**Hand-over after the visit to a glazing contractor**

They fit glass partitions, shopfronts and ceiling panes inside finished buildings. Today four people carry each pane. They want a walk-behind vacuum lifting robot for glass panels that one person can run, and their trade group would take 150 a year.

What it must do:
- Carry 295 kg at least 450 mm ahead of the front wheels; 135 kg at 1.0 m ahead; 100 kg at its highest.
- Take panes flat from low pallets, set them upright with their centre at 2.2 m, or press them to a ceiling at 2.6 m.
- Turn a pane from portrait to landscape, and carry a long one alongside the machine.
- Move a pane at least 40 mm to either side for the last fit, without driving to and fro.

Where it works:
- Through a 700 mm clear doorway with nothing taken off, and into goods lifts 2.7 m deep. At most 600 kg, for the floors.
- Finished floors within 2 degrees of level; dust, and a wet forecourt now and then. No exhaust, no trailing lead, no oil on the floor.
- A day's work between charges from a 230 V socket. At least 5 km/h empty.

Safety: EN 13155 for vacuum lifters. Holding force of twice the load, a warning when vacuum falls, and no single leak may drop a pane.

Cost: they compare us with hiring a crane. Works cost should stay under 14,000 euros.

We are an ordinary maker of lifting equipment: machining, sheet work, welding, painting, printing and board assembly in the house or nearby, with foundries, forges, moulders, extruders, hydraulics firms, heat treaters and drive suppliers on call.

The designer's answer:

## What the pane does to the machine

With the boom level and drawn in, the cup faces stand 680 mm ahead of the front axle, and a thick pane's centre some 25 mm further. The pane tips the machine with 295 × 0.705 = 208 kg·m. Fully out, 135 kg at 1.305 m gives 176 kg·m. Legs under the pane would keep it off walls and pallets, so weight behind the axle must answer.

Two steel ballast blocks of 260 × 330 × 165 mm weigh about 109 kg each and sit 965 mm behind the axle: 211 kg·m. Lead-acid batteries, 25 kg each, help too. Lithium would cost more and then need its lost weight replaced by steel. I estimate the centre of gravity 575 mm behind the axle: 590 × 0.575 = 339 kg·m against 208, to be proved by a tipping test.

## Layout choices

| Question | Chosen | Rejected, and why |
|---|---|---|
| Wheels | two free in front, one driven and steered behind | four wheels need a suspension to stay on uneven floors |
| Power | electric ball-screw actuators | hydraulics can drip on finished floors |
| Reach | boom with 600 mm telescope | a fixed boom of that reach adds 600 mm to 2,410 and misses the goods lift |
| Fine sideways move | chassis slides on the front axle | a slide at the head hangs its mass at the tipping end |
| Structure | cut plate and stock tube, welded | castings and moulded covers: each 15,000 euros of tooling adds 100 euros a machine in the first year |

## Getting 1,140 mm of cups through 700 mm

Four 450 mm cups stand 690 mm apart across, so the head is 1,140 mm wide; the chassis is 620. At 580 mm apart, the cups would run some 30 mm into the lift actuators' tubes when tilted down. A vertical swivel, 115 mm ahead of the tilt pin, solves the doorway and the side carry together. Turned 90 degrees, the cup faces stand 440 − 115 = 325 mm from the middle. With 310 mm to the opposite wheel, the machine is 635 mm wide.

A pane carried there pulls sideways, so a stabiliser swings out on each side. Its roller runs about 4 mm above the floor and some 745 mm from the middle.

## Lifting

The pivot is 1,070 mm high. With the boom 7 degrees up, pane and arm put about 5.6 kN·m on it (2.9 kN × 1.54 m, plus roughly 1.1 kN·m for the arm). The actuators' lever is 380 mm, so they must push 15 kN. One 12 kN actuator fails; two leave a margin. At 50 degrees up the lever falls to 235 mm, but the reach falls as well: fully out, 100 kg puts on 0.98 × 1.43 = 1.4 kN·m, plus the arm, against 24 × 0.235 = 5.6.

The mast leans back 14 degrees, close to the line of the pivot's pull, so it works mostly in tension. It is 80 × 140 × 5 tube.

The boom is 100 × 100 × 4 tube with 80 × 80 × 5 inside it, on eight acetal pads with shims. A swivelled pane, its centre some 25 mm beyond the cup faces, twists the boom with 295 × 9.81 × 0.35 = 1,010 N·m, so each pad bears on two rails near the tube's corners. Dry drag may reach an estimated 9.6 kN; the telescope actuator gives 12.

## Tilting through 191 degrees

With the boom level, going from a pane below the cups to one above them takes half a turn; with some margin, that is 99 degrees down and 92 up. A rod on a single crank meets a dead point before that, so the actuator drives a rocker, and a short coupler drives the head. An upright pane needs 2.9 × 0.465 = 1.35 kN·m, plus the head; 18 kN on a 120 mm lever gives 2.16. The lever shrinks to 67 mm with the cups down, where the pane hangs nearly under the pin. The tilt actuator rides on arms fixed to the sliding tube, so telescoping does not change the tilt.

Swivel and rotation are moved by hand and locked by 16 mm pins; two more powered axes would cost money and mass at the tip. Whether one person can turn 295 kg this way is to be tested. The swivel pin, at 41 mm radius, takes 1,010 / 0.041 = 25 kN in double shear: 61 MPa.

## Travel and side shift

At 115 mm wheel radius the motor's 35 N·m gives 304 N. Loaded on a 2 degree slope, 885 kg needs about 477 N (303 for the slope, and 2% of the weight to roll), or 55 N·m. That is within the 120 N·m peak but above the rating, so long loaded ramps must be tested for heat. The drive wheel then carries (339 − 208) / 0.94 = 139 kg. Backing up the slope, with the common centre of gravity an estimated 0.9 m up, takes another 885 × 0.9 × 0.035 / 0.94 = 30 kg off it. That asks for friction of 477 / (109 × 9.81) = 0.45, still to be proved on a wet or dusty floor. The brake too holds only through that wheel, and asks for 303 / (109 × 9.81) = 0.28. With 60 kg less ballast, some 50 kg would be left on the wheel and driving would ask for 0.9, so the blocks are about as heavy as the 600 kg allow. Top speed is 6 km/h, allowed only empty and stowed.

The 50 mm axle slides in two dry bushes with 286 mm between their middles, pushed by a 4 kN actuator. Its 25 mm stubs see about 4 kN × 25 mm = 100 N·m from the weight, and 150 N·m from a 1 kN side push at the floor: 163 MPa together. That is about half of S355's yield, but fatigue at the stub's shoulder has yet to be worked out.

## Holding the glass

Counting 400 mm of each cup at −0.6 bar gives 7.5 kN, or 30 kN for four. A flat pane has a factor of 10.4. Upright, with friction of 0.5, it is 5.2. Two circuits serve diagonal pairs, each with its own pump, check valve and half-litre tank. With one lost, 2.6 remains. Hanging 63 degrees from flat, the pane pulls and slides at once and asks for cos 63° + sin 63° / 0.5 = 2.24 times its weight, which still leaves 2 × 7.54 / (2.24 × 2.89) = 2.3. Cups of 350 mm, of which 300 count, would leave only 8.5 / (2.24 × 2.89) = 1.3. The price is a wider, heavier head: even in the inner holes of its arms the cups stand 460 mm apart, so a pane narrower than 910 mm, or shorter than 1,530 mm, doesn't take all four. That leaves a cup open on each circuit, and neither can hold it. Question to the buyer: how small are their panes? A siren sounds when a circuit is weaker than −0.6 bar, and a 9 V cell on the alarm board lets it warn of a lost supply too. Release needs two buttons together.

## Pieces, materials and processes

| Family | Material | Process and what it asks |
|---|---|---|
| Chassis, boom tubes | S355 | sawn stock; square or single-bevel ends |
| Cheeks, lugs, yokes, fork | S355 plate | laser-cut flat outlines; close-fitting pin holes reamed after welding |
| Sleeves, bosses, hubs | S355 | turned; most fits finished after welding |
| Joint pins, kingpin | 42CrMo4 | turned; joint pins also hardened and ground |
| Covers, battery boxes | S235 sheet | laser-cut and folded; play for bend scatter |
| Vacuum box and lid | aluminium 5052 | folded, to save mass at the tip |
| Pads, rollers | acetal | milled or turned |
| Ballast | S235 | flame-cut, drilled |
| Pendant holder | PA12 | powder-printed, no tool |

Actuators, hub-motor wheel, tiller head, pumps, valves, cups and drivers are bought: at 150 a year they cost less than our own development.

## Cables across the moving joints

The loom climbs the mast and loops at the pivot; its tilt and signal cables then cross the telescope in a cable chain of 60 mm bend radius. The head's cable hangs in a loop under the wrist and enters the cross through the hollow spindle. The drive cable bows between a clip on the fork and one on the neck, for both steering locks. The stop button cuts all six drives; the vacuum supply branches off before the contactor and stays live.

## Assembly and service

Weld, finish the fits, paint, then press in bushes. Axle and fork go in first, then electrics, batteries and ballast, then the boom with its actuators, and last the vacuum head: its core is built on the bench, its arms and cups are added on the machine. Joint pins are held by screws, so an actuator changes without cutting. Battery boxes come off sideways.

## Check against the brief

| Target | Verdict |
|---|---|
| 295 kg at 450 mm; 135 kg at 1.0 m; 100 kg at the top | reach met: 530 and 1,130 mm; lift force met; tipping and tilt force between end positions to be tested |
| Flat from low pallets | partly missed: the cups reach the floor with the telescope out and the head's long side across, but the pane must stay ahead of the tyres, so at 295 kg it may measure only 2 × 530 = 1,060 mm fore and aft, and needs the cups in the inner holes, as they span 1,140 mm in the outer ones; lifting more than 135 kg with the telescope out is to be tested; question to the buyer: can larger heavy panes stand on a rack instead? |
| 2.2 m upright; 2.6 m ceiling | met: 2,478 mm; 2,906 mm with cups pressed in |
| Portrait to landscape, side carry | turning: ±165 degrees, by hand, to be tested with 295 kg; side carry missed: the head swivels ±90 degrees, but nothing keeps a pane from being swung aside over a stowed stabiliser; stability on the stabiliser to be tested |
| 40 mm sideways | met: 50 mm; with the rear wheel straight the chassis may yaw up to 3 degrees, to be tested |
| 700 mm doorway | met only empty and with the head swivelled: 635 mm; 1,140 ahead; a pane alongside needs the stabilisers out, which is far wider than the door, and one ahead needs cups at least 910 mm wide; the buyer must say whether panes have to pass it on the machine |
| 2.7 m goods lift | met: 2,410 mm, about 2,640 swivelled |
| 600 kg | not shown: the pieces add up to some 590 kg, which leaves 10 kg for cables, hoses, weld metal and paint; these must be added to the sum, and the machine weighed |
| 5 km/h empty; 2 degree floors | 6 km/h, met; heat and grip on a loaded slope to be tested |
| Dust, wet forecourt; no exhaust, lead or oil | no exhaust, trailing lead or hydraulic oil: met; sealing against rain and dust to be tested |
| A day per charge, 230 V | charger met; 2.0 kWh to be tested in use |
| EN 13155, factor two | factor two met by calculation, with 2.3 left on one circuit; low-vacuum siren fitted; wet glass and the rest of the standard to be tested |
| 14,000 euros | not costed, so still open: prices and shop hours must be added up before release; served by no tooling, bought drives, hand-set joints and lead-acid batteries |

Weak spots still open: the hand joints have no position sensing beyond "head ahead", so at 30 or 150 degrees of rotation a cup stud can touch the tilt motor in the last 4 degrees of upward tilt. Low and tilted down, the cups can reach the front cover and the tyres: the control board limits this, but cannot see the rotation. In the inner holes, with the head's long side fore and aft, the cups run into the lift actuators' tubes when tilted down with the telescope in; the board cannot see this either. The rotation needs an angle sensor, and the arms switches that tell which holes the cups are in, so that the board can stop the tilt short. The stabilisers have no switch, so the operator must remember them. That won't do: each needs a switch that closes only when it is pinned in its swung-out place, and with a pane on and either switch open, the swivel pin must stay locked and a swivelled head must neither lift nor travel.

## Stabilisers that nothing watches

The model that follows has neither these switches nor a lock on the swivel pin. That holds up its release: a pane swung aside over a stowed stabiliser could tip the machine. Two things have to be worked out. The stabiliser's pin also slips into its outer hole while the arm is stowed, so the switch must see the arm as well as the pin. And the swivel pin needs a lock that stays shut without current, with its cable led across the wrist.

design.py (build123d, millimetres) builds the pieces and their assembly, and ends with product, the parts list, where each made piece names the folder of its shop programs. Its other words: bodies: what moves as one, the first standing still; joins: how the copies of a body hold; joints: a tree, each at 0 in the pose drawn; stops: copies that meet at the end of a range; loops: pins that close a linkage; couples: gears, screws, belts and cables; rolls: how it runs on the floor; springs: their two ends; cables: drawn only; order: each copy with the way it comes from, and how far; show: about six seconds of the product at work; along: threaded on before the wire is fixed; carries: the load of its use; yearly: how many are made in a year; spec: the ratings, loads, sizes and flows of such a product; drives: what moves each axis; tools: tool points with their payload; unit: two parts of one bought reducer or screw; tolerances: datums, sizes and fits that matter, by piece. Part 1 of 6:

FILE: design.py
"""Glassworker walk-behind glazing robot. x to its right, y forward, z up; y = 0 at the front axle."""

from functools import cache
from math import acos, atan2, cos, degrees, dist, hypot, pi, radians, sin, tan

from build123d import *


X, Y, Z = Vector(1, 0, 0), Vector(0, 1, 0), Vector(0, 0, 1)
SIDES = (1, -1)  # right, left
PITCH = {3: 0.5, 4: 0.7, 5: 0.8, 6: 1, 8: 1.25, 10: 1.5, 12: 1.75, 16: 2, 20: 2.5}
CLEAR = {3: 3.4, 4: 4.5, 5: 5.5, 6: 6.6, 8: 9, 10: 11, 12: 13}
WELD_PLAY = 0.4  # round a sleeve that is welded into a hole
END_PLAY = 0.5  # at each side of a bushed joint between welded cheeks
FIT_GAP = 0.2  # at each end of a pin, or of a piece that is slid in and then screwed
STOCK_PLAY = 1  # room beside a rolled plate, for the scatter of its thickness and its coat
EDGE_BREAK = 0.4  # milled off the cut edges of the large plates; the small ones are tumbled
RIVET_NUT, RIVET_FLANGE, RIVET_L = {4: 6, 5: 7}, 1, 12  # the hole of each rivet nut, its flange and its shank
COVER_PLAY = RIVET_FLANGE + FIT_GAP  # at each side of a cover that slips over its box, for the bends' scatter and the powder; its screws draw it onto the nuts' flanges
SEAT = 0.04  # the interference of a taper roller bearing's cup; a ball bearing has half of it
SLIP = 0.02  # off a shaft under a taper roller bearing's cone, g6: the load stands still on the cone, and the nut can slide it
RELIEF, TAKE_UP = 3, 2  # a thread's relief; behind a bearing's nut it begins so far inside the cone
SEAL_GAP = 1  # between a lip seal and its bearing

# Running gear
WIDTH, WHEELBASE = 620, 940
WHEEL_D, WHEEL_W, RIM_D, SPOKES = 300, 50, 236, 5
AXLE_Z, AXLE_D, STUB_D, STUB_L = WHEEL_D / 2, 50, 25, 38.5
AXLE_PLAY = 0.08  # ground off the axle's bar; its hard chrome then brings it to the f7 that ISO 3547 bushes ask
WHEEL_X = WIDTH / 2 - WHEEL_W
WHEEL_BEARING, WHEEL_SPACER_L = (25, 52, 15), 9  # 6205-2RS
DRIVE_D, DRIVE_W = 230, 70
SHIFT = 50  # to each side
NOSE_D, NOSE_BORE, NOSE_L, AXLE_BUSH, WIPER = 66, 52, 340, (55, 40), (60, 7)  # outside and length of bush and wiper
SHIFT_Y, SHIFT_Z, SHIFT_PIN_X, SHIFT_ARM_X, SHIFT_ARM_T = -68, 268, 96, -224, 20
SHIFT_SEAT, SHIFT_NUT = 42, (40, 58, 11)  # the arm is pressed against a shoulder of the axle and held by a KMK 8 nut, so no weld touches the chromed bar

# Chassis
SPINE_W, SPINE_H, SPINE_WALL, SPINE_TOP, SPINE_FRONT, SPINE_REAR = 80, 100, 6, 220, -50, -735
MAST_DEPTH, MAST_WALL, MAST_LEAN, MAST_TOP = 140, 5, 14, 38
PIVOT_Y, PIVOT_Z, PIVOT_SLEEVE_D = -860, 1070, 44
MAST_L = (PIVOT_Z - SPINE_TOP) / cos(radians(MAST_LEAN))
PORT_D, SMALL_PORT_D, LOOM_PORT_D, GROMMET_LIP = 25, 18, 28, 2  # cable ports, each with its grommet
MAST_PORTS_FRONT, MAST_PORTS_REAR = (-420, -720), (-400, -720)  # cable ports, below the pivot
GLANDS = (20, 25)  # M20 and M25 x 1.5: the rear ports grip the two cables that the steering bends
TILLER_CABLE, DRIVE_CABLE, MOTOR_CABLE, SIGNAL_CABLE = 8, 16, 9, 8
PLATE, CAP_T = 10, 4
BEAM, BEAM_WALL, BEAM_Z, LIFT_BEAM_L = 60, 4, 184, 95
BEARER, BEARER_L, BEARER_Y = 40, 180, (-560, -700)
NECK_T, NECK_BOTTOM, NECK_TOP, NECK_REAR, DECK_T = 8, 400, 529, -1089, 6
NECK_SCREWS = [(-1073, 512), (-1073, 422)]
TAIL_LUG_W, TOW_BOLT_Z, TOW_EYE_Z = 30, 408, 358
COVER_W, COVER_T, COVER_REAR, COVER_BOTTOM = 480, 2, -280, 224
BULKHEAD_Y, BULKHEAD_T, BULKHEAD_R, BULKHEAD_FLANGE, BULKHEAD_TOP, GUSSET_T = -160, 5, 8, 80, 445, 6
BULKHEAD_W = COVER_W - 2 * (COVER_T + COVER_PLAY)
COVER_LINE = [(COVER_REAR, COVER_BOTTOM), (COVER_REAR, 500), (-20, 428), (35, 375), (35, 330)]
COVER_SCREWS = [(-215, 285), (-215, 410)]
CORNER_X, CORNER_Y, CORNER_Z, CORNER_T = 200, -226, 470, 3  # screws of the brackets in the cover's upper corners

# Ballast and batteries
BALLAST_L, BALLAST_H, BALLAST_T, BALLAST_X, BALLAST_Y, BALLAST_Z = 260, 330, 165, 100, -965, 468
BALLAST_EDGE = 2  # a chamfer that cleans up both rims wherever the flame has strayed
BAR_D, BAR_PITCH, BAR_SOCKET, SPACER_D = 24, 158, 135, 72
GRIP_L, GRIP_W, GRIP_DEPTH, GRIP_Z = 130, 34, 25, 132
TRAY_X, TRAY_W, TRAY_L, TRAY_T, TRAY_Y, TRAY_Z, TRAY_LIP = 50, 186, 310, 3, -657, 214, 42
BOX_L, BOX_TOP, SHEET, LID_SKIRT = 322, 494, 2, 30
BOX_SCREW_PITCH, BOX_SCREW_Z, LID_SCREW_X, LID_SCREW_Z = 276, 238, 110, 477
BATTERY, POLE_IN, POLE_H = (173, 260, 213), 25, 12  # the largest case of BCI group 24: 260 x 173 x 225 over its poles
TIE_PITCH, TIE_L, TIE_TAIL, CLAMP_T = 274, 260, 11, 5
FUSE_REACH, FUSE_BAR_T, FUSE_SLEEVE_D, POLE_FUSE_H, LUG_T, LUG_L = 32, 3, 8.4, 12, 2, 24
BATTERY_PORT, BATTERY_PORT_D = (92, 458), 44  # cable port in the inner wall
CHARGER, CHARGER_FEET, CHARGER_LEAD = (110, 290, 80), (136, 130), (-80, -100)
CONSOLE_W, CONSOLE_T, CONSOLE_FRONT, SWITCH_Y, METER_Y = 96, 3, -496, -532, -585
CONSOLE_WAY, CONSOLE_WAY_Z, COVER_WAY = (76, 70, 12), 285, (124, 152, 15)  # cable ways: width, height, corner; the cover has the upper half
CONSOLE_SCREW_X, CONSOLE_FOOT_Y, CONSOLE_TAB_DROP, CONSOLE_PORT = 22, -474, 587, (28, -615)
PANEL_HOLE = 22.3  # IEC 60947-5-1 panel hole
SOCKET_Y, SOCKET_Z, SOCKET_PLATE_X = -450, 322, 222

# Stabilisers
# In side carry a roller takes up to 2.9 kN, 1.4 kN m at its pivot. The pivot pin hands that to the cheeks as 27 kN in their own planes, so nothing prises them apart;
# the solid root then sees 170 MPa, the tube 190, and each lower bolt 14 kN
STAB_X, STAB_Y, STAB_Z, STAB_DROOP = 261, -240, 163, 14
STAB_TUBE, STAB_WALL, STAB_L, STAB_TAIL, STAB_ROOT, STAB_LOCK_R, STAB_POST_D = 40, 5, 445, 32, 70, 30, 12
STAB_BACK, STAB_BACK_T, STAB_PLATE_T, STAB_GAP, OUTRIGGER_T, STAB_BOLT_PITCH = 44, 12, 12, 41, 15, (112, 58)
STAB_POST = -(STAB_TUBE + STAB_POST_D) / 2
ROLLER_D, ROLLER_L, ROLLER_FLANGE = 74, 66, 7

# Steering and tiller
FORK_IN, FORK_TOP, FORK_HALF, FORK_NECK, FORK_KNEE, FORK_BOTTOM, BRIDGE_T = 58, 260, 102, 72, 200, 40, 12
GUARD_T, GUARD_LAP, GUARD_SCREW_Y, GUARD_SCREW_Z = 3, 46, 66, (62, 142)
AXLE_FLATS, AXLE_DISC_T, BRAKE_D, BRAKE_L = 16, 8, 104, 30
MOTOR_NECK_D, MOTOR_SCREW_R, MOTOR_SHAFT_D = 44, 64, 15  # the hub motor's left side
FORK_HUB_D, KINGPIN_FOOT, STEER_STOP_Z, STEER_STOP_HEAD = 76, 340, 380, 16
HEAD_TUBE_TOP, HEAD_TUBE_D, LOWER_BEARING, UPPER_BEARING = 632, 64, (35, 62, 18), (30, 55, 17)  # 32007 X and 32006 X
STEER_SEAL, STEER_CAP_T, STEER_CAP_H = (45, 62, 8), 2, 22  # DIN 3760 lip seal below, and a cap above
NIPPLE_Z, NIPPLE_TURN = 553, 210
LOWER_SEAT_Z = NECK_BOTTOM + STEER_SEAL[2] + SEAL_GAP
FOOT_Z, FOOT_H, FOOT_W, FOOT_L, FOOT_BORE, FOOT_BOLT_Z, FOOT_CHEEK_T = 645, 78, 50, 70, 25, (667, 700), 8
KINGPIN_TOP_D, FOOT_BOLT_L = FOOT_BORE - 0.05, 25  # the foot's rear bolt is a set screw on the kingpin, and the cross bolt above it carries the steering torque
TILLER_Y, TILLER_Z, TILLER_RISE, TILLER_FOLD = -1040, 840, 26, 40
TILLER_W, TILLER_H, TILLER_WALL, TILLER_L, TILLER_TAIL, TILLER_LOCK, TILLER_SLEEVE_D = 40, 60, 4, 400, 75, 55, 22
SHANK_BOLTS, ADAPTER_L, HOLDER_Y, HOLDER_SCREWS = (-280, -315), 56, -407, [(-10, -360), (10, -360)]
TILLER_POST_R = (TILLER_H + STAB_POST_D) / 2 / cos(radians(TILLER_FOLD / 2))  # one post ends the fold both ways
GRIP_KINK, PENDANT, HOLDER_TAB, PENDANT_LEAN = 15, (54, 26, 200), 8, 12  # leaning back, the pendant clears the boom's tail with the tiller raised, at any lift and steering
TILLER_CABLE_Z = 17  # in the arm, above its sleeve and lock pin

# Boom: y along it and z across it, from the pivot
LIFT, LIFT_RANGE, STROKE = 7, (-28, 50), 600
BOOM_TUBE, BOOM_WALL, BOOM_Z, BOOM_TAIL, BOOM_MOUTH = 100, 4, 135, -85, 930
INNER_TUBE, INNER_WALL, INNER_REAR, INNER_FRONT = 80, 5, -78, 978
# Each pad bears on two greased rails beside the sliding tube's corners. The swivelled pane's 1010 N m presses them with 38 kN in all, 13 MPa at most; dry, they drag 9.6 kN
PAD_W, PAD_L, PAD_T, PAD_CORNER, PAD_RAIL, PAD_RELIEF, PAD_HOLE, PAD_PEGS = 64, 60, 4.8, 3, 12, 0.8, 10.2, (15, -15)
REAR_PAD_Y, FRONT_PAD_Y, COLLAR_T = -47, 898, 8
SHIM = 1  # picked from 0.5 to 1.5 for each pad, to leave 0.2 of play between the tubes
STOP_SCREW = (590, 120)
TRUNNION, LIFT_X, LIFT_BASE = (375, 165), 95, (-345, 270)
TRUNNION_SPIGOT, TRUNNION_SOCKET, TRUNNION_WASHER = 32, 22, (9, 28, 3)
KEEPER_SCREW, KEEPER_T = (-26, 5), 3
RIB_Y, RIB_TOP, LIFTING_EYE, ANGLE_SENSOR = 425, 212, (182, 243), (48, 32)
TELE_REAR, TELE_FRONT, TILT_REAR = (153, 45), (965, 45), (245, 295)
TIP_T, TIP_REAR, WEB_Y, WEB_Z = 8, 934, (410, 820), 250
TAIL_FRAME_T, TAIL_SCREW = 6, 72
JUNCTION_W, JUNCTION_L, JUNCTION_H, JUNCTION_T, JUNCTION_SCREW_Z, RELEASE_BUTTON, LAMP = 160, 156, 58, 4, 20, (-50, 38), (-10, 38)
CHAIN_X, CHAIN_Z, CHAIN_D, CHAIN_R, CHAIN_ARM_Y = -86, 170, 20, 60, 310  # the cable chain, on the boom's left: its lower run, and its end on the sliding tube
CHAIN_BOOM_Y, CHAIN_TOP = CHAIN_ARM_Y + STROKE / 2, CHAIN_Z + 2 * CHAIN_R
CHAIN_END_L, CHAIN_END_T, CHAIN_SCREWS, TROUGH_FRONT = 20, 4, (28, 42), 865
TILT_PIN, TILT_RANGE = (1100, 165), (-99, 92)
ROCKER_PIN, LINK_PIN, CRANK_PIN = (1045, 165), (1070, 395), (50, 30)

# Pins, bushes and actuators
BIG_PIN, SMALL_PIN, PIN_PLAY, PIN_HEAD, EYE_W = 25, 20, 0.06, 4, 28
BUSH_WALL, BIG_BUSH_L, SMALL_BUSH_L, EYE_BUSH_L = 1.5, 21.5, 11.5, 25  # ISO 3547 bushes
LUG_IN = EYE_W / 2 + 0.5
ROCKER_IN = LUG_IN + PLATE + 0.5
CASE_D, CASE_START, CASE_END, MOTOR_END, MOTOR_OFFSET, ROD_D, ACTUATOR_CAP = 72, 32, 105, 250, 78, 30, 8
CASE_SEAM, CASE_PLATE_T, CASE_SCREWS = 55, 2, [(s * x, y) for s in SIDES for x, y in ((17, 93), (22, 56))]
# closed length, stroke, length of rod that stands out of the cap
ACTUATORS = {"lift": (770, 500, 45), "telescope": (TELE_FRONT[0] - TELE_REAR[0], STROKE, 40), "tilt": (620, 400, 30), "shift": (SHIFT_PIN_X - SHIFT_ARM_X - SHIFT, 2 * SHIFT, 10)}
EYE_WAYS = {"lift": Y, "telescope": X, "tilt": X, "shift": X}  # the pins' direction, with the motor on +y

# Head: y forward and z up, from the tilt pin
CRANK_T, TILT_SLEEVE_D, ROCKER_SLEEVE_D = 25, 38, 32
SWIVEL_Y, BARREL_D, YOKE_IN, YOKE_T = 115, 50, 36, 12
# The swivel's lock pin is in double shear: the rated pane, swivelled and tilted right over, puts 1010 N m on it, which is 25 kN and 61 MPa
SWIVEL_PIN, SWIVEL_INDEX_R, SWIVEL_PIN_AT, SECTOR_T, SECTOR_RIM = 16, 41, 70, 12, 13  # it stands right of the middle, beside the head's cable
SWIVEL_STOP = 94  # 4 degrees past the side lock holes, so that the pin goes in whatever the plate's thickness and the welds' pull
SWIVEL_SENSOR_R, SWIVEL_SENSOR_AT, SWIVEL_SENSOR_L, SECTOR_TONGUE = 61, 120, 30, 10  # the sensor's face passes 3 outside the sector's rim
BARREL_L, SWIVEL_PIN_L = 2 * (YOKE_IN - BUSH_WALL - END_PLAY), 2 * (YOKE_IN + YOKE_T) + 10
DISC_Y, DISC_D, DISC_T, TURN, TURN_STOP_R = 186, 180, 12, 165, 82
# The rotation's lock: the rated pane 200 off centre puts 580 N m on it (9 kN, 46 MPa shear, 110 bending), and set down on a corner 1450 N m (23 kN, 115 and 270 MPa)
INDEX_T, INDEX_R, INDEX_STEP, INDEX_PIN, PLUNGER_THREAD, PLUNGER_H, PLUNGER_NOSE, PULL = 8, 63, 30, 16, 24, 21, 8, 10
DOWEL_D, DOWEL_SEAT, DOWEL_L, DOWEL_AT = 8, 7.97, 20, 15  # four dowels take that torque from the index plate to the hub, 15 kN each at most; the screws only hold the plate on
VAC_Y, VAC_SIZE, VAC_DEPTH, VAC_LID_SKIRT = 207, 400, 126, 26
HUB_Y, HUB_D, HUB_L, HUB_FLATS, HUB_SCREW_R, HUB_BEARING, SPINDLE_BORE = VAC_Y + SHEET, 96, 87, 86, 41, (40, 68, 19), 16  # 32008 X
HUB_SEAL, SPINDLE_WAY = (48, 68, 10), 62  # DIN 3760, at both ends of the hub; the way through the index plate leaves room for the spindle's fillet weld
SPINDLE_HEAD, SPINDLE_HEAD_T, SPINDLE_NECK, SPINDLE_NECK_L = 58, 4, 50, DISC_T + 7
REAR_SEAT_Y, FRONT_SEAT_Y = HUB_Y + HUB_SEAL[2] + SEAL_GAP, HUB_Y + HUB_L - HUB_SEAL[2] - SEAL_GAP
SPINDLE_NUT_Y = HUB_Y + HUB_L + 1
MAIN_BAR, MAIN_WALL, MAIN_FROM, MAIN_TO, SOCKET_TUBE, SOCKET_TO, MAIN_SCREW_Z = 45, 3, 55, 553, 38, 194, (108, 175)
BAR_SPACER = 30  # sets the bar so far forward that it clears the telescope's actuator at full tilt
MAIN_Y = HUB_Y + BAR_SPACER + MAIN_BAR / 2
BAR_WAY, GASKET_W, GASKET_T = (MAIN_BAR + 5.5, MAIN_BAR + 5.5, 7), 10, 3  # the bars pass the box in rubber, and its rim presses 1 into the lid's gasket
ARM_Z, ARM_TUBE, ARM_L, ARM_HOLES, CROSS_SLEEVE, CROSS_SLEEVE_L = 503, 40, 766, (230, 345), 50, 100  # in the outer holes the cups pass beside the lifts' tubes when tilted down
ARM_Y = MAIN_Y + (CROSS_SLEEVE + ARM_TUBE) / 2
HOLDER_TUBE, HOLDER_L, GUIDE_D, GUIDE_L, STUD_D = 45, 80, 30, 70, 20
STUD_WASHER = (13, 30, 6)
CUP_D, CUP_PLATE_D, CUP_X, CUP_Y, CUP_BOSS, CUP_PORT_R = 450, 330, ARM_HOLES[1], 440, 48, 75
CUP_SCREW_R, CUP_SCREWS = 70, (57, 123, 237, 303)
CUP_Z = ARM_Z + (HOLDER_TUBE + GUIDE_D) / 2
SPRING_D, SPRING_WIRE, SPRING_L, CUP_FLOAT = 30, 2.5, CUP_Y - CUP_BOSS - ARM_Y - GUIDE_L / 2, 12
GAUGE_X, GAUGE_Z, GAUGE_FACE, GAUGE_SCREW_R, RING_D, RING_T = 138, 135, 56, 35, 84, 3
COUPLING_Y, COUPLING_Z, LID_SCREW_PITCH = 275, 58, 330
TANK_X, TANK_Y, TANK_W, TANK_WALL, TANK_CAP, TANK_PORTS = 74, 241, 50, 6, 20, (85, -85, -150)
TANK_L = VAC_SIZE - 2 * (SHEET + TANK_CAP + FIT_GAP)
PUMP_X, PUMP_Z, PUMP_PITCH, BLOCK_X, BLOCK_PITCH = -152, 130, 70, 141, 50
FILTER_L, FILTER_W, FILTER_PORT = 40, 32, 22
SADDLE_X, SADDLE_Z, SADDLE_REACH, SADDLE_WAY = 28, 90, 10, 3.5  # screws of the saddles that hold two leads behind the main bar

# Electrics on the bulkhead (x, z), and the boards
CONTROLLER_AT, CONTROLLER_PITCH = (-140, 385), 134
CONTACTOR_AT, CONTACTOR_PITCH = (0, 395), 64
FUSES_AT, FUSES_PITCH, BLADE_STEP, STUDS = (-135, 275), 126, 13, (-42, -14, 14, 42)
DRIVERS, DRIVER_X, DRIVER_Z, DRIVER_STEP, DRIVER_PITCH, DRIVER_H = ("shift", "left lift", "telescope", "tilt", "right lift"), 34, 284, 42, 86, 36
DRIVERS_AT = {name: (DRIVER_X + k * DRIVER_STEP, DRIVER_Z) for k, name in enumerate(DRIVERS)}
DRIVER_PLUGS = {"motor": -24, "bus": 0, "supply": 24}
CONTROL_AT, CONTROL_BOARD, CONTROL_POST = (135, 392), (160, 90), 10
CONTROL_PROPS = tuple((s * 25, side * 40) for s in SIDES for side in SIDES)  # posts beside the plugs
CONTROL_PLUGS = {"supply": (-60, -37), "contactor": (-42, -37), "traction": (-8, -37), "drivers": (9, -37), "sensors": (50, -37), "tiller": (-50, 37), "pendant": (0, 37), "boom": (50, 37)}
ALARM_AT, ALARM_BOARD, ALARM_POST = (-150, 0), (80, 150), 10
ALARM_PROPS = tuple((x, side * y) for x, y in ((35, 20), (-35, 34)) for side in SIDES)  # posts beside the supply's plug and the cell
CELL_AT, CELL_SCREWS = (-27, -25.5), ((17.6, 12.3), (-4.7, 25.8), (17.6, 39.3))  # the holder of the 9 V cell, PP3: its plus pin, and its screws from there
ALARM_PLUGS = {"pump": (-20, 66), "valve": (2, 66), "switch": (22, 66), "alarm": (32, 52), "supply": (31, 0), "siren": (-20, 40)}
BOARD_T, BOARD_EDGE = 1.6, 5
SHIFT_PORT, JUNCTION_PORT = (-196, 322), (-58, 36)
CLIP_T, CLIP_REACH, MAST_CLIPS, RIB_CLIP_X, ARM_CLIPS = 2, 9, ((20, -380), (20, -270)), -68, ((430, 262), (760, 262))  # screws of the cable clips
TIP_CLIP, DISC_CLIP = (1008, 140), (-56, -36)  # the two that hold the ends of the head cable's loop
FORK_CLIP_Y, NECK_CLIP, DECK_PORT = 17, (-WHEELBASE - 22, 514), (-18, 90)  # the drive cable's two, and its port in the neck's deck
TERMINAL_PITCH, TERMINAL_Y, TERMINAL_W, TERMINAL_H = 116, -44, 32, 20
LOAD_PIN_HEAD, LOAD_FLAG_T, LOAD_FLAG_SCREW = 24, 4, (0, -30)  # the lift actuators' foot pins weigh the load
TURN_SENSOR_Y, TURN_SENSOR_PITCH = -415, 50  # on the spine


def at(x, y, z, way=Z, across=None):
    """A place whose z axis points along way."""
    return Plane((x, y, z), x_dir=across, z_dir=way).location


def spot(frame, x, y, z):
    return (frame * Pos(x, y, z)).position


def heading(frame, way):
    return spot(frame, *way) - frame.position


def polar(r, angle):
    return r * cos(radians(angle)), r * sin(radians(angle))


def corners(w, h):
    return [(sx * w / 2, sy * h / 2) for sx in SIDES for sy in SIDES]


def between(a, b, across):
    """A place at a whose z axis points to b."""
    return at(*a, b - a, across)


MAST = Pos(0, PIVOT_Y, PIVOT_Z) * Rot(MAST_LEAN, 0, 0)
BOOM = Pos(0, PIVOT_Y, PIVOT_Z) * Rot(LIFT, 0, 0)
HEAD = Pos(spot(BOOM, 0, *TILT_PIN))
STEER = Pos(0, -WHEELBASE, 0)
TILLER = Pos(0, TILLER_Y, TILLER_Z) * Rot(-TILLER_RISE, 0, 0)
TILLER_POST = spot(Pos(0, TILLER_Y + WHEELBASE, TILLER_Z), 0, *polar(TILLER_POST_R, -90 - TILLER_RISE - TILLER_FOLD / 2))
GRIP = TILLER * Pos(0, -TILLER_L, 0) * Rot(GRIP_KINK, 0, 0)
HOLDER = TILLER * Pos(0, HOLDER_Y, TILLER_H / 2 + 4)
PENDANT_SEAT = Pos(0, 0, 7) * Rot(PENDANT_LEAN, 0, 0)  # in the holder
JUNCTION = BOOM * Pos(0, 2, BOOM_Z + BOOM_TUBE / 2)
STAB = [Pos(s * STAB_X, STAB_Y, STAB_Z) * Rot(0, s * STAB_DROOP, 0) for s in SIDES]
STAB_OUT = [STAB[0], STAB[1] * Rot(0, 180, 0)]  # x points outward on both sides
TRAYS = [Pos(s * TRAY_X, TRAY_Y, 0) * Rot(0, 0, 90 - 90 * s) for s in SIDES]
WHEELS = [at(s * WHEEL_X, 0, AXLE_Z, s * X, Z) for s in SIDES]
P_LINK, P_ROCKER, P_CRANK = spot(BOOM, 0, *LINK_PIN), spot(BOOM, 0, *ROCKER_PIN), spot(HEAD, 0, *CRANK_PIN)
ROCKER, ROCKER_L = between(P_ROCKER, P_LINK, X), (P_LINK - P_ROCKER).length
COUPLER, COUPLER_L = between(P_CRANK, P_LINK, X), (P_LINK - P_CRANK).length
LIFT_ENDS = [(Vector(s * LIFT_X, *LIFT_BASE), spot(BOOM, s * LIFT_X, *TRUNNION)) for s in SIDES]
LIFT_CASES = [between(a, b, X) * Rot(0, 0, -90 * s) for (a, b), s in zip(LIFT_ENDS, SIDES)]
TELE_CASE = between(spot(BOOM, 0, *TELE_REAR), spot(BOOM, 0, *TELE_FRONT), X)
TILT_CASE = between(spot(BOOM, 0, *TILT_REAR), P_LINK, -X)
SHIFT_CASE = at(SHIFT_PIN_X, SHIFT_Y, SHIFT_Z, -X, -Y)
LIFT_OUT = (LIFT_ENDS[0][1] - LIFT_ENDS[0][0]).length - ACTUATORS["lift"][0]
TILT_OUT = (P_LINK - TILT_CASE.position).length - ACTUATORS["tilt"][0]
CUPS, CUP_TURNS = [(sx, sz) for sz in SIDES for sx in SIDES], (-35, 30, 5, -15)
BRIDGE_D, BRIDGE_AT = 16, (9, 0.52 * COUPLER_L)
PAD_WAYS = [Z, X, -Z, -X]


# ---------------------------------------------------------------- sketch shapes and features

def rounded_face(points):
    """A polygon through (x, y) or (x, y, corner radius)."""
    ends = []
    for before, here, after in zip(points[-1:] + points, points, points[1:] + points[:1]):
        p, r = Vector(*here[:2]), here[2] if len(here) > 2 else 0
        a, b = (Vector(*before[:2]) - p).normalized(), (Vector(*after[:2]) - p).normalized()
        half = acos(max(-1, min(1, a.dot(b)))) / 2
        ends.append((p + a * (r / tan(half)), p + (a + b).normalized() * (r / sin(half) - r), p + b * (r / tan(half))) if r else (p, None, p))
    return chained(ends)


def chained(ends):
    edges = []
    for (start, middle, end), following in zip(ends, ends[1:] + ends[:1]):
        if middle is not None:
            edges.append(Edge.make_three_point_arc(start, middle, end))
        if (following[0] - end).length > 1e-6:
            edges.append(Edge.make_line(end, following[0]))
    face = Face(Wire(edges))
    return face if face.normal_at().Z > 0 else -face


class Outline(BaseSketchObject):
    """A polygon through (x, y) or (x, y, corner radius)."""

    def __init__(self, *points, mode=Mode.ADD):
        super().__init__(rounded_face(list(points)), mode=mode)


class Wrap(BaseSketchObject):
    """Tangents drawn anticlockwise round points (x, y) and circles (x, y, radius); a negative radius is a hollow."""

    def __init__(self, *circles, mode=Mode.ADD):
        circles = [(*c, 0)[:3] for c in circles]
        normals = [atan2(b[1] - a[1], b[0] - a[0]) - acos((a[2] - b[2]) / dist(a[:2], b[:2])) for a, b in zip(circles, circles[1:] + circles[:1])]
        ends = []
        for (x, y, r), come, go in zip(circles, normals[-1:] + normals, normals):
            sweep = (go - come) % (2 * pi) - (2 * pi if r < 0 else 0)
            start, middle, end = (Vector(x + r * cos(a), y + r * sin(a)) for a in (come, come + sweep / 2, go))
            ends.append((start, middle if r else None, end))
        super().__init__(chained(ends), mode=mode)


class Bent(BaseSketchObject):
    """The section of a bent sheet that lies to the left of the line through the points."""

    def __init__(self, points, thickness, radius, mode=Mode.ADD):
        points = [Vector(*p) for p in points]
        runs = [(b - a).normalized() for a, b in zip(points, points[1:])]
        near, far = [], []
        for p, a, b in zip(points, runs[:1] + runs, runs + runs[-1:]):
            q, turn = p + Z.cross(a + b) * (thickness / (1 + a.dot(b))), a.cross(b).Z
            radii = (0, 0) if abs(turn) < 1e-9 else (radius + thickness, radius) if turn > 0 else (radius, radius + thickness)
            near.append((p.X, p.Y, radii[0]))
            far.append((q.X, q.Y, radii[1]))
        super().__init__(rounded_face(near + far[::-1]), mode=mode)


class BoxSection(BaseSketchObject):
    """Stock rectangular tube, with a corner radius of one and a half walls."""

    def __init__(self, w, h, wall):
        outer, inner = (rounded_face([(sx * (w / 2 - t), sy * (h / 2 - t), 1.5 * wall - t) for sx, sy in ((1, 1), (-1, 1), (-1, -1), (1, -1))]) for t in (0, wall))
        super().__init__(Face(outer.outer_wire(), [inner.outer_wire()]))


UP_FROM = (Align.CENTER, Align.CENTER, Align.MIN)


def holes(d, *points):
    with Locations(*points):
        Circle(d / 2, mode=Mode.SUBTRACT)


def boss(d, length, start=(0, 0, 0), way=Z, mode=Mode.ADD):
    with Locations(at(*start, way)):
        Cylinder(d / 2, length, align=UP_FROM, mode=mode)


def bore(d, depth, start=(0, 0, 0), way=Z):
    boss(d, depth, start, way, Mode.SUBTRACT)


def through(d, way, *points):
    for p in points:
        bore(d, 2400, Vector(p) - way * 1200, way)


def drilled(d, depth, start=(0, 0, 0), way=Z):
    """A blind hole that ends in the drill's point."""
    bore(d, depth, start, way)
    with Locations(at(*(Vector(start) + way * depth), way)):
        Cone(d / 2, 0, d / 2 / tan(radians(59)), align=UP_FROM, mode=Mode.SUBTRACT)


def tapped(d, depth, start=(0, 0, 0), way=Z):
    """A blind thread over its core hole."""
    drilled(round(d - PITCH[d] + 0.01, 1), depth + 3 * PITCH[d], start, way)
    bore(d, depth, start, way)


def block(xs, ys, zs, mode=Mode.ADD):
    with Locations(tuple(sum(v) / 2 for v in (xs, ys, zs))):
        Box(*(abs(v[1] - v[0]) for v in (xs, ys, zs)), mode=mode)


def revolved(*profile, mode=Mode.ADD):
    """A profile of (diameter, z) or (diameter, z, corner radius), turned about z."""
    revolve(Plane.XZ * rounded_face([(p[0] / 2, *p[1:]) for p in profile]), Axis.Z, mode=mode)


def hexagon(flats, length, z=0.0, mode=Mode.ADD):
    extrude(Plane.XY.offset(z) * rounded_face([polar(flats / 3**0.5, 60 * k) for k in range(6)]), length, dir=Z, mode=mode)


def break_ends(part, size):
    """A lead-in on each round edge of both end faces."""
    rims = part.edges().filter_by(GeomType.CIRCLE).group_by(Axis.Z)
    chamfer(rims[0] + rims[-1], size)


def pan(w, length, depth, t, open_side=False):
    """A tray of w x length outside, its floor on z = 0, folded up on four sides, or on all but -x."""
    r, left = t, -w / 2 + (0 if open_side else 2 * t)
    wall = [(w / 2, 0), (w / 2, depth)]
    with BuildSketch(Plane.XZ) as across:
        Bent([(-w / 2, 0), *wall] if open_side else [(-w / 2, depth), (-w / 2, 0), *wall], t, r)
    extrude(across.sketch, length / 2 - 2 * t, both=True)
    with BuildSketch(Plane.YZ.offset(left)) as along:
        Bent([(-length / 2, depth), (-length / 2, 0), (length / 2, 0), (length / 2, depth)], t, r)
    extrude(along.sketch, w / 2 - 2 * t - left)
    close = t + 0.3  # the corners nearly meet above their reliefs
    for s in SIDES:
        block((-w / 2 + (0 if open_side else close), w / 2 - close), (s * length / 2, s * (length / 2 - t)), (3 * t, depth))
        if s > 0 or not open_side:
            block((s * w / 2, s * (w / 2 - t)), (-length / 2 + close, length / 2 - close), (3 * t, depth))


# ---------------------------------------------------------------- standard parts

@cache
def make_button_screw(d, length):
    """ISO 7380."""
    head, high, key = {4: (7.6, 2.2, 2.5), 5: (9.5, 2.75, 3), 6: (10.5, 3.3, 4), 8: (14, 4.4, 5), 10: (17.5, 5.5, 6)}[d]
    with BuildPart() as part:
        revolved((0, -length), (d - 1, -length), (d, 0.5 - length), (d, 0), (head, 0), (head, 0.15 * high), (0.8 * head, 0.75 * high, 0.3 * head), (0.4 * head, high), (0, high))
        hexagon(key, high, 0.45 * high, Mode.SUBTRACT)
    return part.part


@cache
def make_cap_screw(d, length):
    """ISO 4762."""
    head, key = {3: (5.5, 2.5), 4: (7, 3), 5: (8.5, 4), 6: (10, 5), 8: (13, 6), 10: (16, 8)}[d]
    with BuildPart() as part:
        revolved((0, -length), (0.85 * d, -length), (d, 0.1 * d - length), (d, 0), (head, 0), (head, 0.9 * d), (0.9 * head, d), (0, d))
        hexagon(key, d, 0.45 * d, Mode.SUBTRACT)
    return part.part


@cache
def make_sunk_screw(d, length):
    """ISO 10642."""
    with BuildPart() as part:
        revolved((0, -length), (d - 1.2, -length), (d, 0.6 - length), (d, -0.62 * d), (2.24 * d, 0), (0, 0))
        hexagon(2 * d / 3, d, -0.4 * d, Mode.SUBTRACT)
    return part.part


FLATS = {5: 8, 6: 10, 8: 13, 10: 16, 12: 18, 16: 24, 20: 30, 22: 27}


@cache
def make_bolt(d, length):
    """ISO 4017."""
    with BuildPart() as part:
        hexagon(FLATS[d], {8: 5.3, 10: 6.4, 12: 7.5}[d])
        revolved((0, -length), (d - 1.2, -length), (d, 0.6 - length), (d, 0), (0, 0))
    return part.part


@cache
def make_lock_nut(d):
    """ISO 7040; DIN 985 at M20."""
    body, high = {5: (4.7, 6.2), 6: (5.2, 7), 8: (6.8, 9.2), 10: (8.4, 11.4), 12: (10.8, 14.4), 20: (15, 20)}[d]
    with BuildPart() as part:
        hexagon(FLATS[d], body)
        revolved((0, body), (0.94 * FLATS[d], body), (0.8 * FLATS[d], high), (0, high))
        bore(d, high)
    return part.part


@cache
def make_thin_nut(d, high):
    """ISO 4035, and the nut of a 22 mm panel part."""
    with BuildPart() as part:
        hexagon(FLATS[d], high)
        bore(d, high)
    return part.part


@cache
def make_shaft_nut(d, outside, high):
    """KMK; its radial locking screw is left out"""
    with BuildPart() as part:
        revolved((d, 0), (outside - 8, 0), (outside, 2), (outside, high), (d, high))
        with PolarLocations(outside / 2, 4):
            Box(4, 5, 2 * high, mode=Mode.SUBTRACT)
    return part.part


@cache
def make_ring(inside, outside, high):
    """Washers, plain bushes, standoffs and springs as fitted."""
    with BuildPart() as part:
        boss(outside, high)
        bore(inside, high)
    return part.part


@cache
def make_grommet(hole, wall):
    """Its flange lies on the wall at z = 0, and its lip is pushed through."""
    inside, lip = hole - 6, hole + 2 * GROMMET_LIP
    with BuildPart() as part:
        revolved((inside, GROMMET_LIP, 1), (inside, -wall - GROMMET_LIP), (hole - 1, -wall - GROMMET_LIP), (hole + GROMMET_LIP, -wall), (hole, -wall), (hole, 0), (lip, 0), (lip, GROMMET_LIP, 1))
    return part.part


@cache
def make_edge_grommet(way, wall, half=False):
    """Lines a cable way of (width, height, corner radius), like a round grommet."""
    w, h, r = way
    with BuildPart() as part:
        for grow, z, high in ((GROMMET_LIP, 0, GROMMET_LIP), (0, -wall, wall), (GROMMET_LIP / 2, -wall - GROMMET_LIP, GROMMET_LIP)):
            with BuildSketch(Plane.XY.offset(z)):
                RectangleRounded(w + 2 * grow, h + 2 * grow, r + grow)
                RectangleRounded(w - 6, h - 6, r - 3, mode=Mode.SUBTRACT)
            extrude(amount=high)
        if half:
            split(bisect_by=Plane.XZ, keep=Keep.BOTTOM)
    return part.part


def make_cable_gland(thread_d, cable_d):
    with BuildPart() as part:
        hexagon(thread_d + 4, 5)
        revolved((0, -MAST_WALL), (thread_d, -MAST_WALL), (thread_d, 8), (thread_d + 3, 8), (thread_d + 3, thread_d, 3), (0, thread_d))
        through(cable_d + 0.4, Z, (0, 0, 0))
    return part.part


def make_grease_nipple():
    """DIN 71412 A, M6 x 1."""
    with BuildPart() as part:
        hexagon(7, 3)
        revolved((0, -5), (6, -5), (6, 3), (4.8, 4), (4.8, 6), (6.5, 7.5), (6.5, 8.5), (4, 10.5), (0, 10.5))
    return part.part


@cache
def make_hex_standoff():
    """M3, male and female; its shoulder bears on z = 0."""
    with BuildPart() as part:
        hexagon(5.5, CONTROL_POST)
        boss(3, BULKHEAD_T, way=-Z)
        bore(3, 7, (0, 0, CONTROL_POST), -Z)
    return part.part


def clip_centre(d):
    return CLIP_REACH + d / 2, 0, CLIP_T + d / 2


@cache
def make_cable_clip(d):
    """DIN 3016, rubber-lined; its screw stands at the origin, and the cable runs along y."""
    x, _, z = clip_centre(d)
    with BuildPart() as part:
        block((-6, x), (-6, 6), (0, CLIP_T))
        boss(d + 2 * CLIP_T - 0.4, 12, (x, -6, z), Y)
        through(d + 0.2, Y, (x, 0, z))
        bore(CLEAR[5], CLIP_T)
    return part.part


@cache
def make_clinch_nut():
    """Self-clinching nut M5."""
    with BuildPart() as part:
        revolved((5, -0.9), (6.4, -0.9), (6.4, 0), (8.7, 0), (8.7, 2), (5, 2))
    return part.part


@cache
def make_rivet_nut(d):
    """Its flange lies above z = 0; drawn without the bulge that sets it"""
    with BuildPart() as part:
        revolved((d, RIVET_FLANGE), (d, -RIVET_L), (RIVET_NUT[d], -RIVET_L), (RIVET_NUT[d], 0), (RIVET_NUT[d] + 3, 0), (RIVET_NUT[d] + 3, RIVET_FLANGE))
    return part.part


@cache
def make_stud(d, length):
    with BuildPart() as part:
        boss(d, length, way=-Z)
    return part.part


@cache
def make_race(size, outer):
    """One ring of a ball bearing of (bore, outside, width); the outer one takes in the balls"""
    d, outside, width = size
    middle = d + 0.32 * (outside - d)
    return make_ring(middle + 0.2, outside, width) if outer else make_ring(d, middle, width)


@cache
def make_taper_race(size, cup):
    """Cup or cone of a taper roller bearing, the wide end of its rollers on z = 0; the cone takes in the rollers"""
    d, outside, width = size
    wide = outside - 8
    narrow = wide - width / 2
    with BuildPart() as part:
        if cup:
            revolved((wide + 0.1, 0), (outside, 0), (outside, width), (narrow + 0.1, width))
        else:
            revolved((d, 0), (wide, 0), (narrow, width), (d, width))
    return part.part


@cache
def make_lip_seal(inside, outside, width):
    """A shaft seal or wiper with its back on z = 0."""
    with BuildPart() as part:
        revolved((inside + 2, 0), (outside, 0), (outside, width), (outside - 3, width), (outside - 3, 2), (inside + 4, 2), (inside + 4, width - 1), (inside, width - 1), (inside, width - 3))
    return part.part


@cache
def make_flanged_bush(d, length):
    """ISO 3547, PTFE-lined; the flange lies above z = 0."""
    with BuildPart() as part:
        revolved((d, BUSH_WALL - length), (d + 2 * BUSH_WALL, BUSH_WALL - length), (d + 2 * BUSH_WALL, 0), (d + 10, 0), (d + 10, BUSH_WALL), (d, BUSH_WALL))
    return part.part


@cache
def make_lock_pin(d, length, ring, ball=None):
    """A pull pin with its ring, and a sprung ball so far down its shank; the head lies above z = 0."""
    with BuildPart() as part:
        if ball:
            with Locations((d / 2 - 1.05, 0, -ball)):
                Sphere(1.5)
        revolved((0, -length), (d - 3, -length), (d - 0.1, 2 - length), (d - 0.1, 0), (d + 6, 0), (d + 6, 9, 1.5), (0, 9))
        with Locations(at(0, 0, 5 + ring / 2, X)):
            Torus(ring / 2, 1.25)
    return part.part


@cache
def make_plunger_body():
    """Index plunger M24 x 2; its spring presses the pin out."""
    with BuildPart() as part:
        hexagon(27, 10)
        boss(22, PLUNGER_H)
        boss(PLUNGER_THREAD, DISC_T, way=-Z)
        through(8.1, Z, (0, 0, 0))
        bore(INDEX_PIN + 0.05, DISC_T + PLUNGER_NOSE + PULL, (0, 0, -DISC_T))
    return part.part


@cache
def make_plunger_pin():
    tip, top = DISC_Y - VAC_Y + 0.5, PLUNGER_H + 9
    with BuildPart() as part:
        revolved((0, tip), (INDEX_PIN - 2, tip), (INDEX_PIN, tip + 1), (INDEX_PIN, PLUNGER_NOSE), (8, PLUNGER_NOSE), (8, PLUNGER_H), (14, PLUNGER_H), (14, top - 5), (28, top - 4, 1), (28, top, 2), (0, top))
    return part.part


@cache
def make_pin(d, grip):
    """A headed joint pin, kept in by a screw and a wide washer; the head lies above z = 0."""
    length = grip + 2 * FIT_GAP
    with BuildPart() as part:
        boss(d + 7, PIN_HEAD)
        boss(d - PIN_PLAY, length, way=-Z)
        break_ends(part, 1)
        tapped(8 if d == SMALL_PIN else 10, 20, (0, 0, -length))
    return part.part


# ---------------------------------------------------------------- chassis: S355, MAG-welded in a jig

def make_spine():
    with BuildPart() as part:
        with BuildSketch(Plane.XZ):
            BoxSection(SPINE_W, SPINE_H, SPINE_WALL)
        extrude(amount=SPINE_FRONT - SPINE_REAR)
        for s in SIDES:
            bore(5, SPINE_H / 2, (s * CONSOLE_SCREW_X, CONSOLE_FOOT_Y - SPINE_FRONT, 0))
            bore(6, SPINE_H / 2, (0, TURN_SENSOR_Y + s * TURN_SENSOR_PITCH / 2 - SPINE_FRONT, 0))
    return part.part


def make_spine_cap():
    with BuildPart() as part:
        with BuildSketch():
            RectangleRounded(SPINE_W - 6, SPINE_H - 6, 6)
            holes(6, (0, -32))  # vent and drain
        extrude(amount=CAP_T)
    return part.part


def make_nose_plate():
    with BuildPart() as part:
        with BuildSketch(Plane.YZ):
            Wrap((0, 0, 52), (-185, 50, 8), (-185, -10, 8))
            holes(NOSE_D + WELD_PLAY, (0, 0))
        extrude(amount=PLATE / 2, both=True)
    return part.part


def make_nose_tube():
    with BuildPart() as part:
        Cylinder(NOSE_D / 2, NOSE_L)
        through(NOSE_BORE, Z, (0, 0, 0))
        for s in SIDES:
            bore(AXLE_BUSH[0], WIPER[1] + AXLE_BUSH[1], (0, 0, s * NOSE_L / 2), -s * Z)
            bore(*WIPER, (0, 0, s * NOSE_L / 2), -s * Z)
        break_ends(part, 0.8)
    return part.part


def make_axle_bush():  # ISO 3547, wrapped and PTFE-lined
    return make_ring(AXLE_D, *AXLE_BUSH)


def make_mast():
    with BuildPart() as part:
        with BuildSketch(Plane.XY.offset(MAST_TOP)):
            BoxSection(SPINE_W, MAST_DEPTH, MAST_WALL)
        extrude(amount=-MAST_L - MAST_DEPTH)
        split(bisect_by=Plane((0, 0, -MAST_L), z_dir=(0, *polar(1, 90 - MAST_LEAN))))
        through(PIVOT_SLEEVE_D + WELD_PLAY, X, (0, 0, 0))
        for d, front, rear in zip(GLANDS, MAST_PORTS_FRONT, MAST_PORTS_REAR):
            bore(LOOM_PORT_D, MAST_DEPTH, (0, 0, front), Y)
            bore(d, MAST_DEPTH, (0, 0, rear), -Y)
        for s in SIDES:
            bore(5, MAST_DEPTH, (s * CONSOLE_SCREW_X, 0, -CONSOLE_TAB_DROP), Y)
        for y, z in MAST_CLIPS:
            bore(5, SPINE_W, (0, y, z), -X)
    return part.part


def make_mast_cap():
    with BuildPart() as part:
        with BuildSketch():
            RectangleRounded(SPINE_W - 6, MAST_DEPTH - 6, 5)
            holes(8, (0, 0))
        extrude(amount=CAP_T)
    return part.part


@cache
def make_sleeve(outside, pin, span):
    """A welded-in sleeve for two flanged bushes between cheeks span apart."""
    with BuildPart() as part:
        Cylinder(outside / 2, span - 2 * (BUSH_WALL + END_PLAY))
        through(pin + 2 * BUSH_WALL, Z, (0, 0, 0))
        break_ends(part, 0.6)
    return part.part


def make_pivot_sleeve():
    return make_sleeve(PIVOT_SLEEVE_D, BIG_PIN, BOOM_TUBE)


def make_neck_plate():
    stop = -WHEELBASE - STEER_STOP_HEAD / 2  # the tab that ends the steering
    with BuildPart() as part:
        with BuildSketch(Plane.YZ):
            Outline((NECK_REAR, NECK_TOP), (NECK_REAR, NECK_BOTTOM), (-1005, NECK_BOTTOM, 10), (-975, 366, 6), (stop, 366, 3), (stop, NECK_BOTTOM, 4), (-668, NECK_BOTTOM, 12), (-700, NECK_TOP, 12))
            holes(BAR_D + 0.5, *[(BALLAST_Y + s * BAR_PITCH / 2, BALLAST_Z) for s in SIDES])
            holes(CLEAR[8], *NECK_SCREWS)
            holes(5, NECK_CLIP)
        extrude(amount=NECK_T / 2, both=True)
    return part.part


def mast_face(z, side):
    """y of the mast's front (1) or rear (-1) face at the height z."""
    return PIVOT_Y + (PIVOT_Z - z) * tan(radians(MAST_LEAN)) + side * MAST_DEPTH / 2 / cos(radians(MAST_LEAN))


def make_neck_deck():
    half, front = SPINE_W / 2 + NECK_T - 3, mast_face(NECK_TOP + DECK_T, -1) + WHEELBASE
    with BuildPart() as part:
        with BuildSketch():
            Outline((half, front, 3), (-half, front, 3), (-half, NECK_REAR + WHEELBASE + 1, 3), (half, NECK_REAR + WHEELBASE + 1, 3))
            holes(HEAD_TUBE_D + WELD_PLAY, (0, 0))
            holes(PORT_D, DECK_PORT)
        extrude(amount=DECK_T)
    return part.part


def make_head_tube():
    length = HEAD_TUBE_TOP - NECK_BOTTOM
    with BuildPart() as part:
        boss(SPINE_W, NECK_TOP - NECK_BOTTOM)
        boss(HEAD_TUBE_D, length)
        bore(50, length)
        bore(LOWER_BEARING[1] - SEAT, LOWER_SEAT_Z + LOWER_BEARING[2] - NECK_BOTTOM)
        bore(UPPER_BEARING[1] - SEAT, UPPER_BEARING[2], (0, 0, length), -Z)
        break_ends(part, 0.8)
        bore(6, HEAD_TUBE_D, (0, 0, NIPPLE_Z - NECK_BOTTOM), Vector(polar(1, NIPPLE_TURN)))
    return part.part


def make_tow_plate():
    half = SPINE_W / 2 + NECK_T
    with BuildPart() as part:
        with BuildSketch(Plane.XZ):
            Wrap((half - 6, NECK_TOP, 6), (6 - half, NECK_TOP, 6), (-half, NECK_BOTTOM), (0, TOW_EYE_Z, 40), (half, NECK_BOTTOM))
            with Locations((0, TOW_EYE_Z)):
                SlotOverall(48, 40, mode=Mode.SUBTRACT)
            holes(CLEAR[12], (0, TOW_BOLT_Z))
        extrude(amount=NECK_T)
    return part.part


def make_tow_lug():
    with BuildPart() as part:
        with BuildSketch(Plane.YZ):
            Outline((NECK_REAR, NECK_BOTTOM + 8), (NECK_REAR + TAIL_LUG_W, NECK_BOTTOM + 8, 6), (NECK_REAR + TAIL_LUG_W, NECK_TOP - 4, 6), (NECK_REAR, NECK_TOP - 4))
            holes(8, *NECK_SCREWS)
        extrude(amount=PLATE / 2, both=True)
    return part.part


@cache
def make_tube(w, h, wall, length):
    """A length of rectangular tube, along z from 0."""
    with BuildPart() as part:
        with BuildSketch():
            BoxSection(w, h, wall)
        extrude(amount=length)
    return part.part


def make_lift_beam():
    return make_tube(BEAM, BEAM, BEAM_WALL, LIFT_BEAM_L)


def make_bearer():
    return make_tube(BEARER, BEARER, 3, BEARER_L)


@cache
def make_lug(reach, half):
    """An actuator lug whose foot lies reach below its pin."""
    with BuildPart() as part:
        with BuildSketch():
            Wrap((0, 0, 23), (-half, -reach), (half, -reach))
            holes(SMALL_PIN, (0, 0))
            holes(6, LOAD_FLAG_SCREW)
        extrude(amount=PLATE / 2, both=True)
    return part.part


def make_lift_lug():
    return make_lug(LIFT_BASE[1] - BEAM_Z - BEAM / 2, 25)

def make_load_pin():  # its flag lies on z = 0 and keeps its gauges in line with the actuator
    with BuildPart() as part:
        boss(SMALL_PIN + 7, LOAD_PIN_HEAD)
        boss(SMALL_PIN - PIN_PLAY, 2 * (LUG_IN + PLATE + 1), way=-Z)
        break_ends(part, 1)
        with BuildSketch():
            Wrap((0, 0, 16), (*LOAD_FLAG_SCREW, 8))
            holes(CLEAR[6], LOAD_FLAG_SCREW)
        extrude(amount=LOAD_FLAG_T)
    return part.part


def make_shift_lug():  # it stands on the right nose plate, and rises beside the actuator's case
    foot = SPINE_W / 2 + PLATE - SHIFT_PIN_X
    with BuildPart() as part:
        with BuildSketch():
            Wrap((0, 0, 23), (-38, -57, -15), (foot, -72), (foot, -140), (0, -105, 23))
            holes(SMALL_PIN, (0, 0))
        extrude(amount=PLATE / 2, both=True)
    return part.part


def make_outrigger_beam():
    end = spot(STAB[0], -STAB_BACK - STAB_BACK_T - OUTRIGGER_T, 0, 0) - Vector(SPINE_W / 2, STAB_Y, BEAM_Z)
    with BuildPart() as part:
        with BuildSketch(Plane.YZ):
            BoxSection(BEAM, BEAM, BEAM_WALL)
        extrude(amount=STAB_X)
        split(bisect_by=Plane(end, z_dir=heading(STAB[0], -X)))
    return part.part


@cache
def make_stabiliser_flange(t, hole):
    with BuildPart() as part:
        with BuildSketch(Plane.YZ):
            RectangleRounded(*(pitch + 28 for pitch in STAB_BOLT_PITCH), 6)
            holes(hole, *corners(*STAB_BOLT_PITCH))
            holes(16, (0, 0))  # vent
        extrude(amount=-t)
    return part.part


def make_outrigger_plate():
    return make_stabiliser_flange(OUTRIGGER_T, 10)


def make_battery_tray():
    with BuildPart() as part:
        with BuildSketch(Plane.XZ):
            Bent([(0, BOX_TOP), (0, TRAY_Z), (TRAY_W, TRAY_Z), (TRAY_W, TRAY_Z + TRAY_LIP)], TRAY_T, TRAY_T)
        extrude(amount=TRAY_L / 2, both=True)
        for s in SIDES:
            bore(6.4, TRAY_T, (TRAY_W, s * BOX_SCREW_PITCH / 2, BOX_SCREW_Z), -X)
            bore(CLEAR[6], TRAY_T, (TRAY_W / 2, s * TIE_PITCH / 2, TRAY_Z))
            bore(BATTERY_PORT_D, TRAY_T, (0, s * BATTERY_PORT[0], BATTERY_PORT[1]), X)
    return part.part


def make_socket_plate():
    with BuildPart() as part:
        with BuildSketch(Plane.YZ):
            Outline((-492, 186), (-580, 186), (-580, TRAY_Z), (-492, TRAY_Z, 3), (-492, 352, 8), (-408, 352, 16), (-408, 186, 16))
            holes(PANEL_HOLE, (SOCKET_Y, SOCKET_Z))
        extrude(amount=CAP_T)
    return part.part


def board_holes(size, props=()):
    return [*corners(size[0] - 2 * BOARD_EDGE, size[1] - 2 * BOARD_EDGE), *props]


BULKHEAD_SCREWS = [(x + s * pitch / 2, z) for (x, z), pitch in ((CONTROLLER_AT, CONTROLLER_PITCH), (CONTACTOR_AT, CONTACTOR_PITCH), (FUSES_AT, FUSES_PITCH)) for s in SIDES]
BULKHEAD_SCREWS += [(x, z + s * DRIVER_PITCH / 2) for x, z in DRIVERS_AT.values() for s in SIDES]
CONTROL_POSTS = [(CONTROL_AT[0] + x, CONTROL_AT[1] + z) for x, z in board_holes(CONTROL_BOARD, CONTROL_PROPS)]
ALARM_POSTS = [(ALARM_AT[0] + x, ALARM_AT[1] + z) for x, z in board_holes(ALARM_BOARD, ALARM_PROPS)]


def make_bulkhead():
    half = BULKHEAD_W / 2
    with BuildPart() as part:
        with BuildSketch(Plane.XY.offset(SPINE_TOP)):
            Bent([(half, -BULKHEAD_FLANGE), (half, 0), (-half, 0), (-half, -BULKHEAD_FLANGE)], BULKHEAD_T, BULKHEAD_R)
        extrude(amount=BULKHEAD_TOP - SPINE_TOP)
        through(RIVET_NUT[5], X, *[(0, y - BULKHEAD_Y, z) for y, z in COVER_SCREWS])
        through(5, Y, *[(x, 0, z) for x, z in BULKHEAD_SCREWS])
        through(3, Y, *[(x, 0, z) for x, z in CONTROL_POSTS])
        through(PORT_D, Y, (SHIFT_PORT[0], 0, SHIFT_PORT[1]))  # for the side shift's cable
    return part.part


def make_bulkhead_gusset():
    with BuildPart() as part:
        with BuildSketch(Plane.YZ):
            Outline((0, 0), (0, 90), (-12, 90), (-BULKHEAD_FLANGE, 12), (-BULKHEAD_FLANGE, 0))
        extrude(amount=GUSSET_T / 2, both=True)
    return part.part
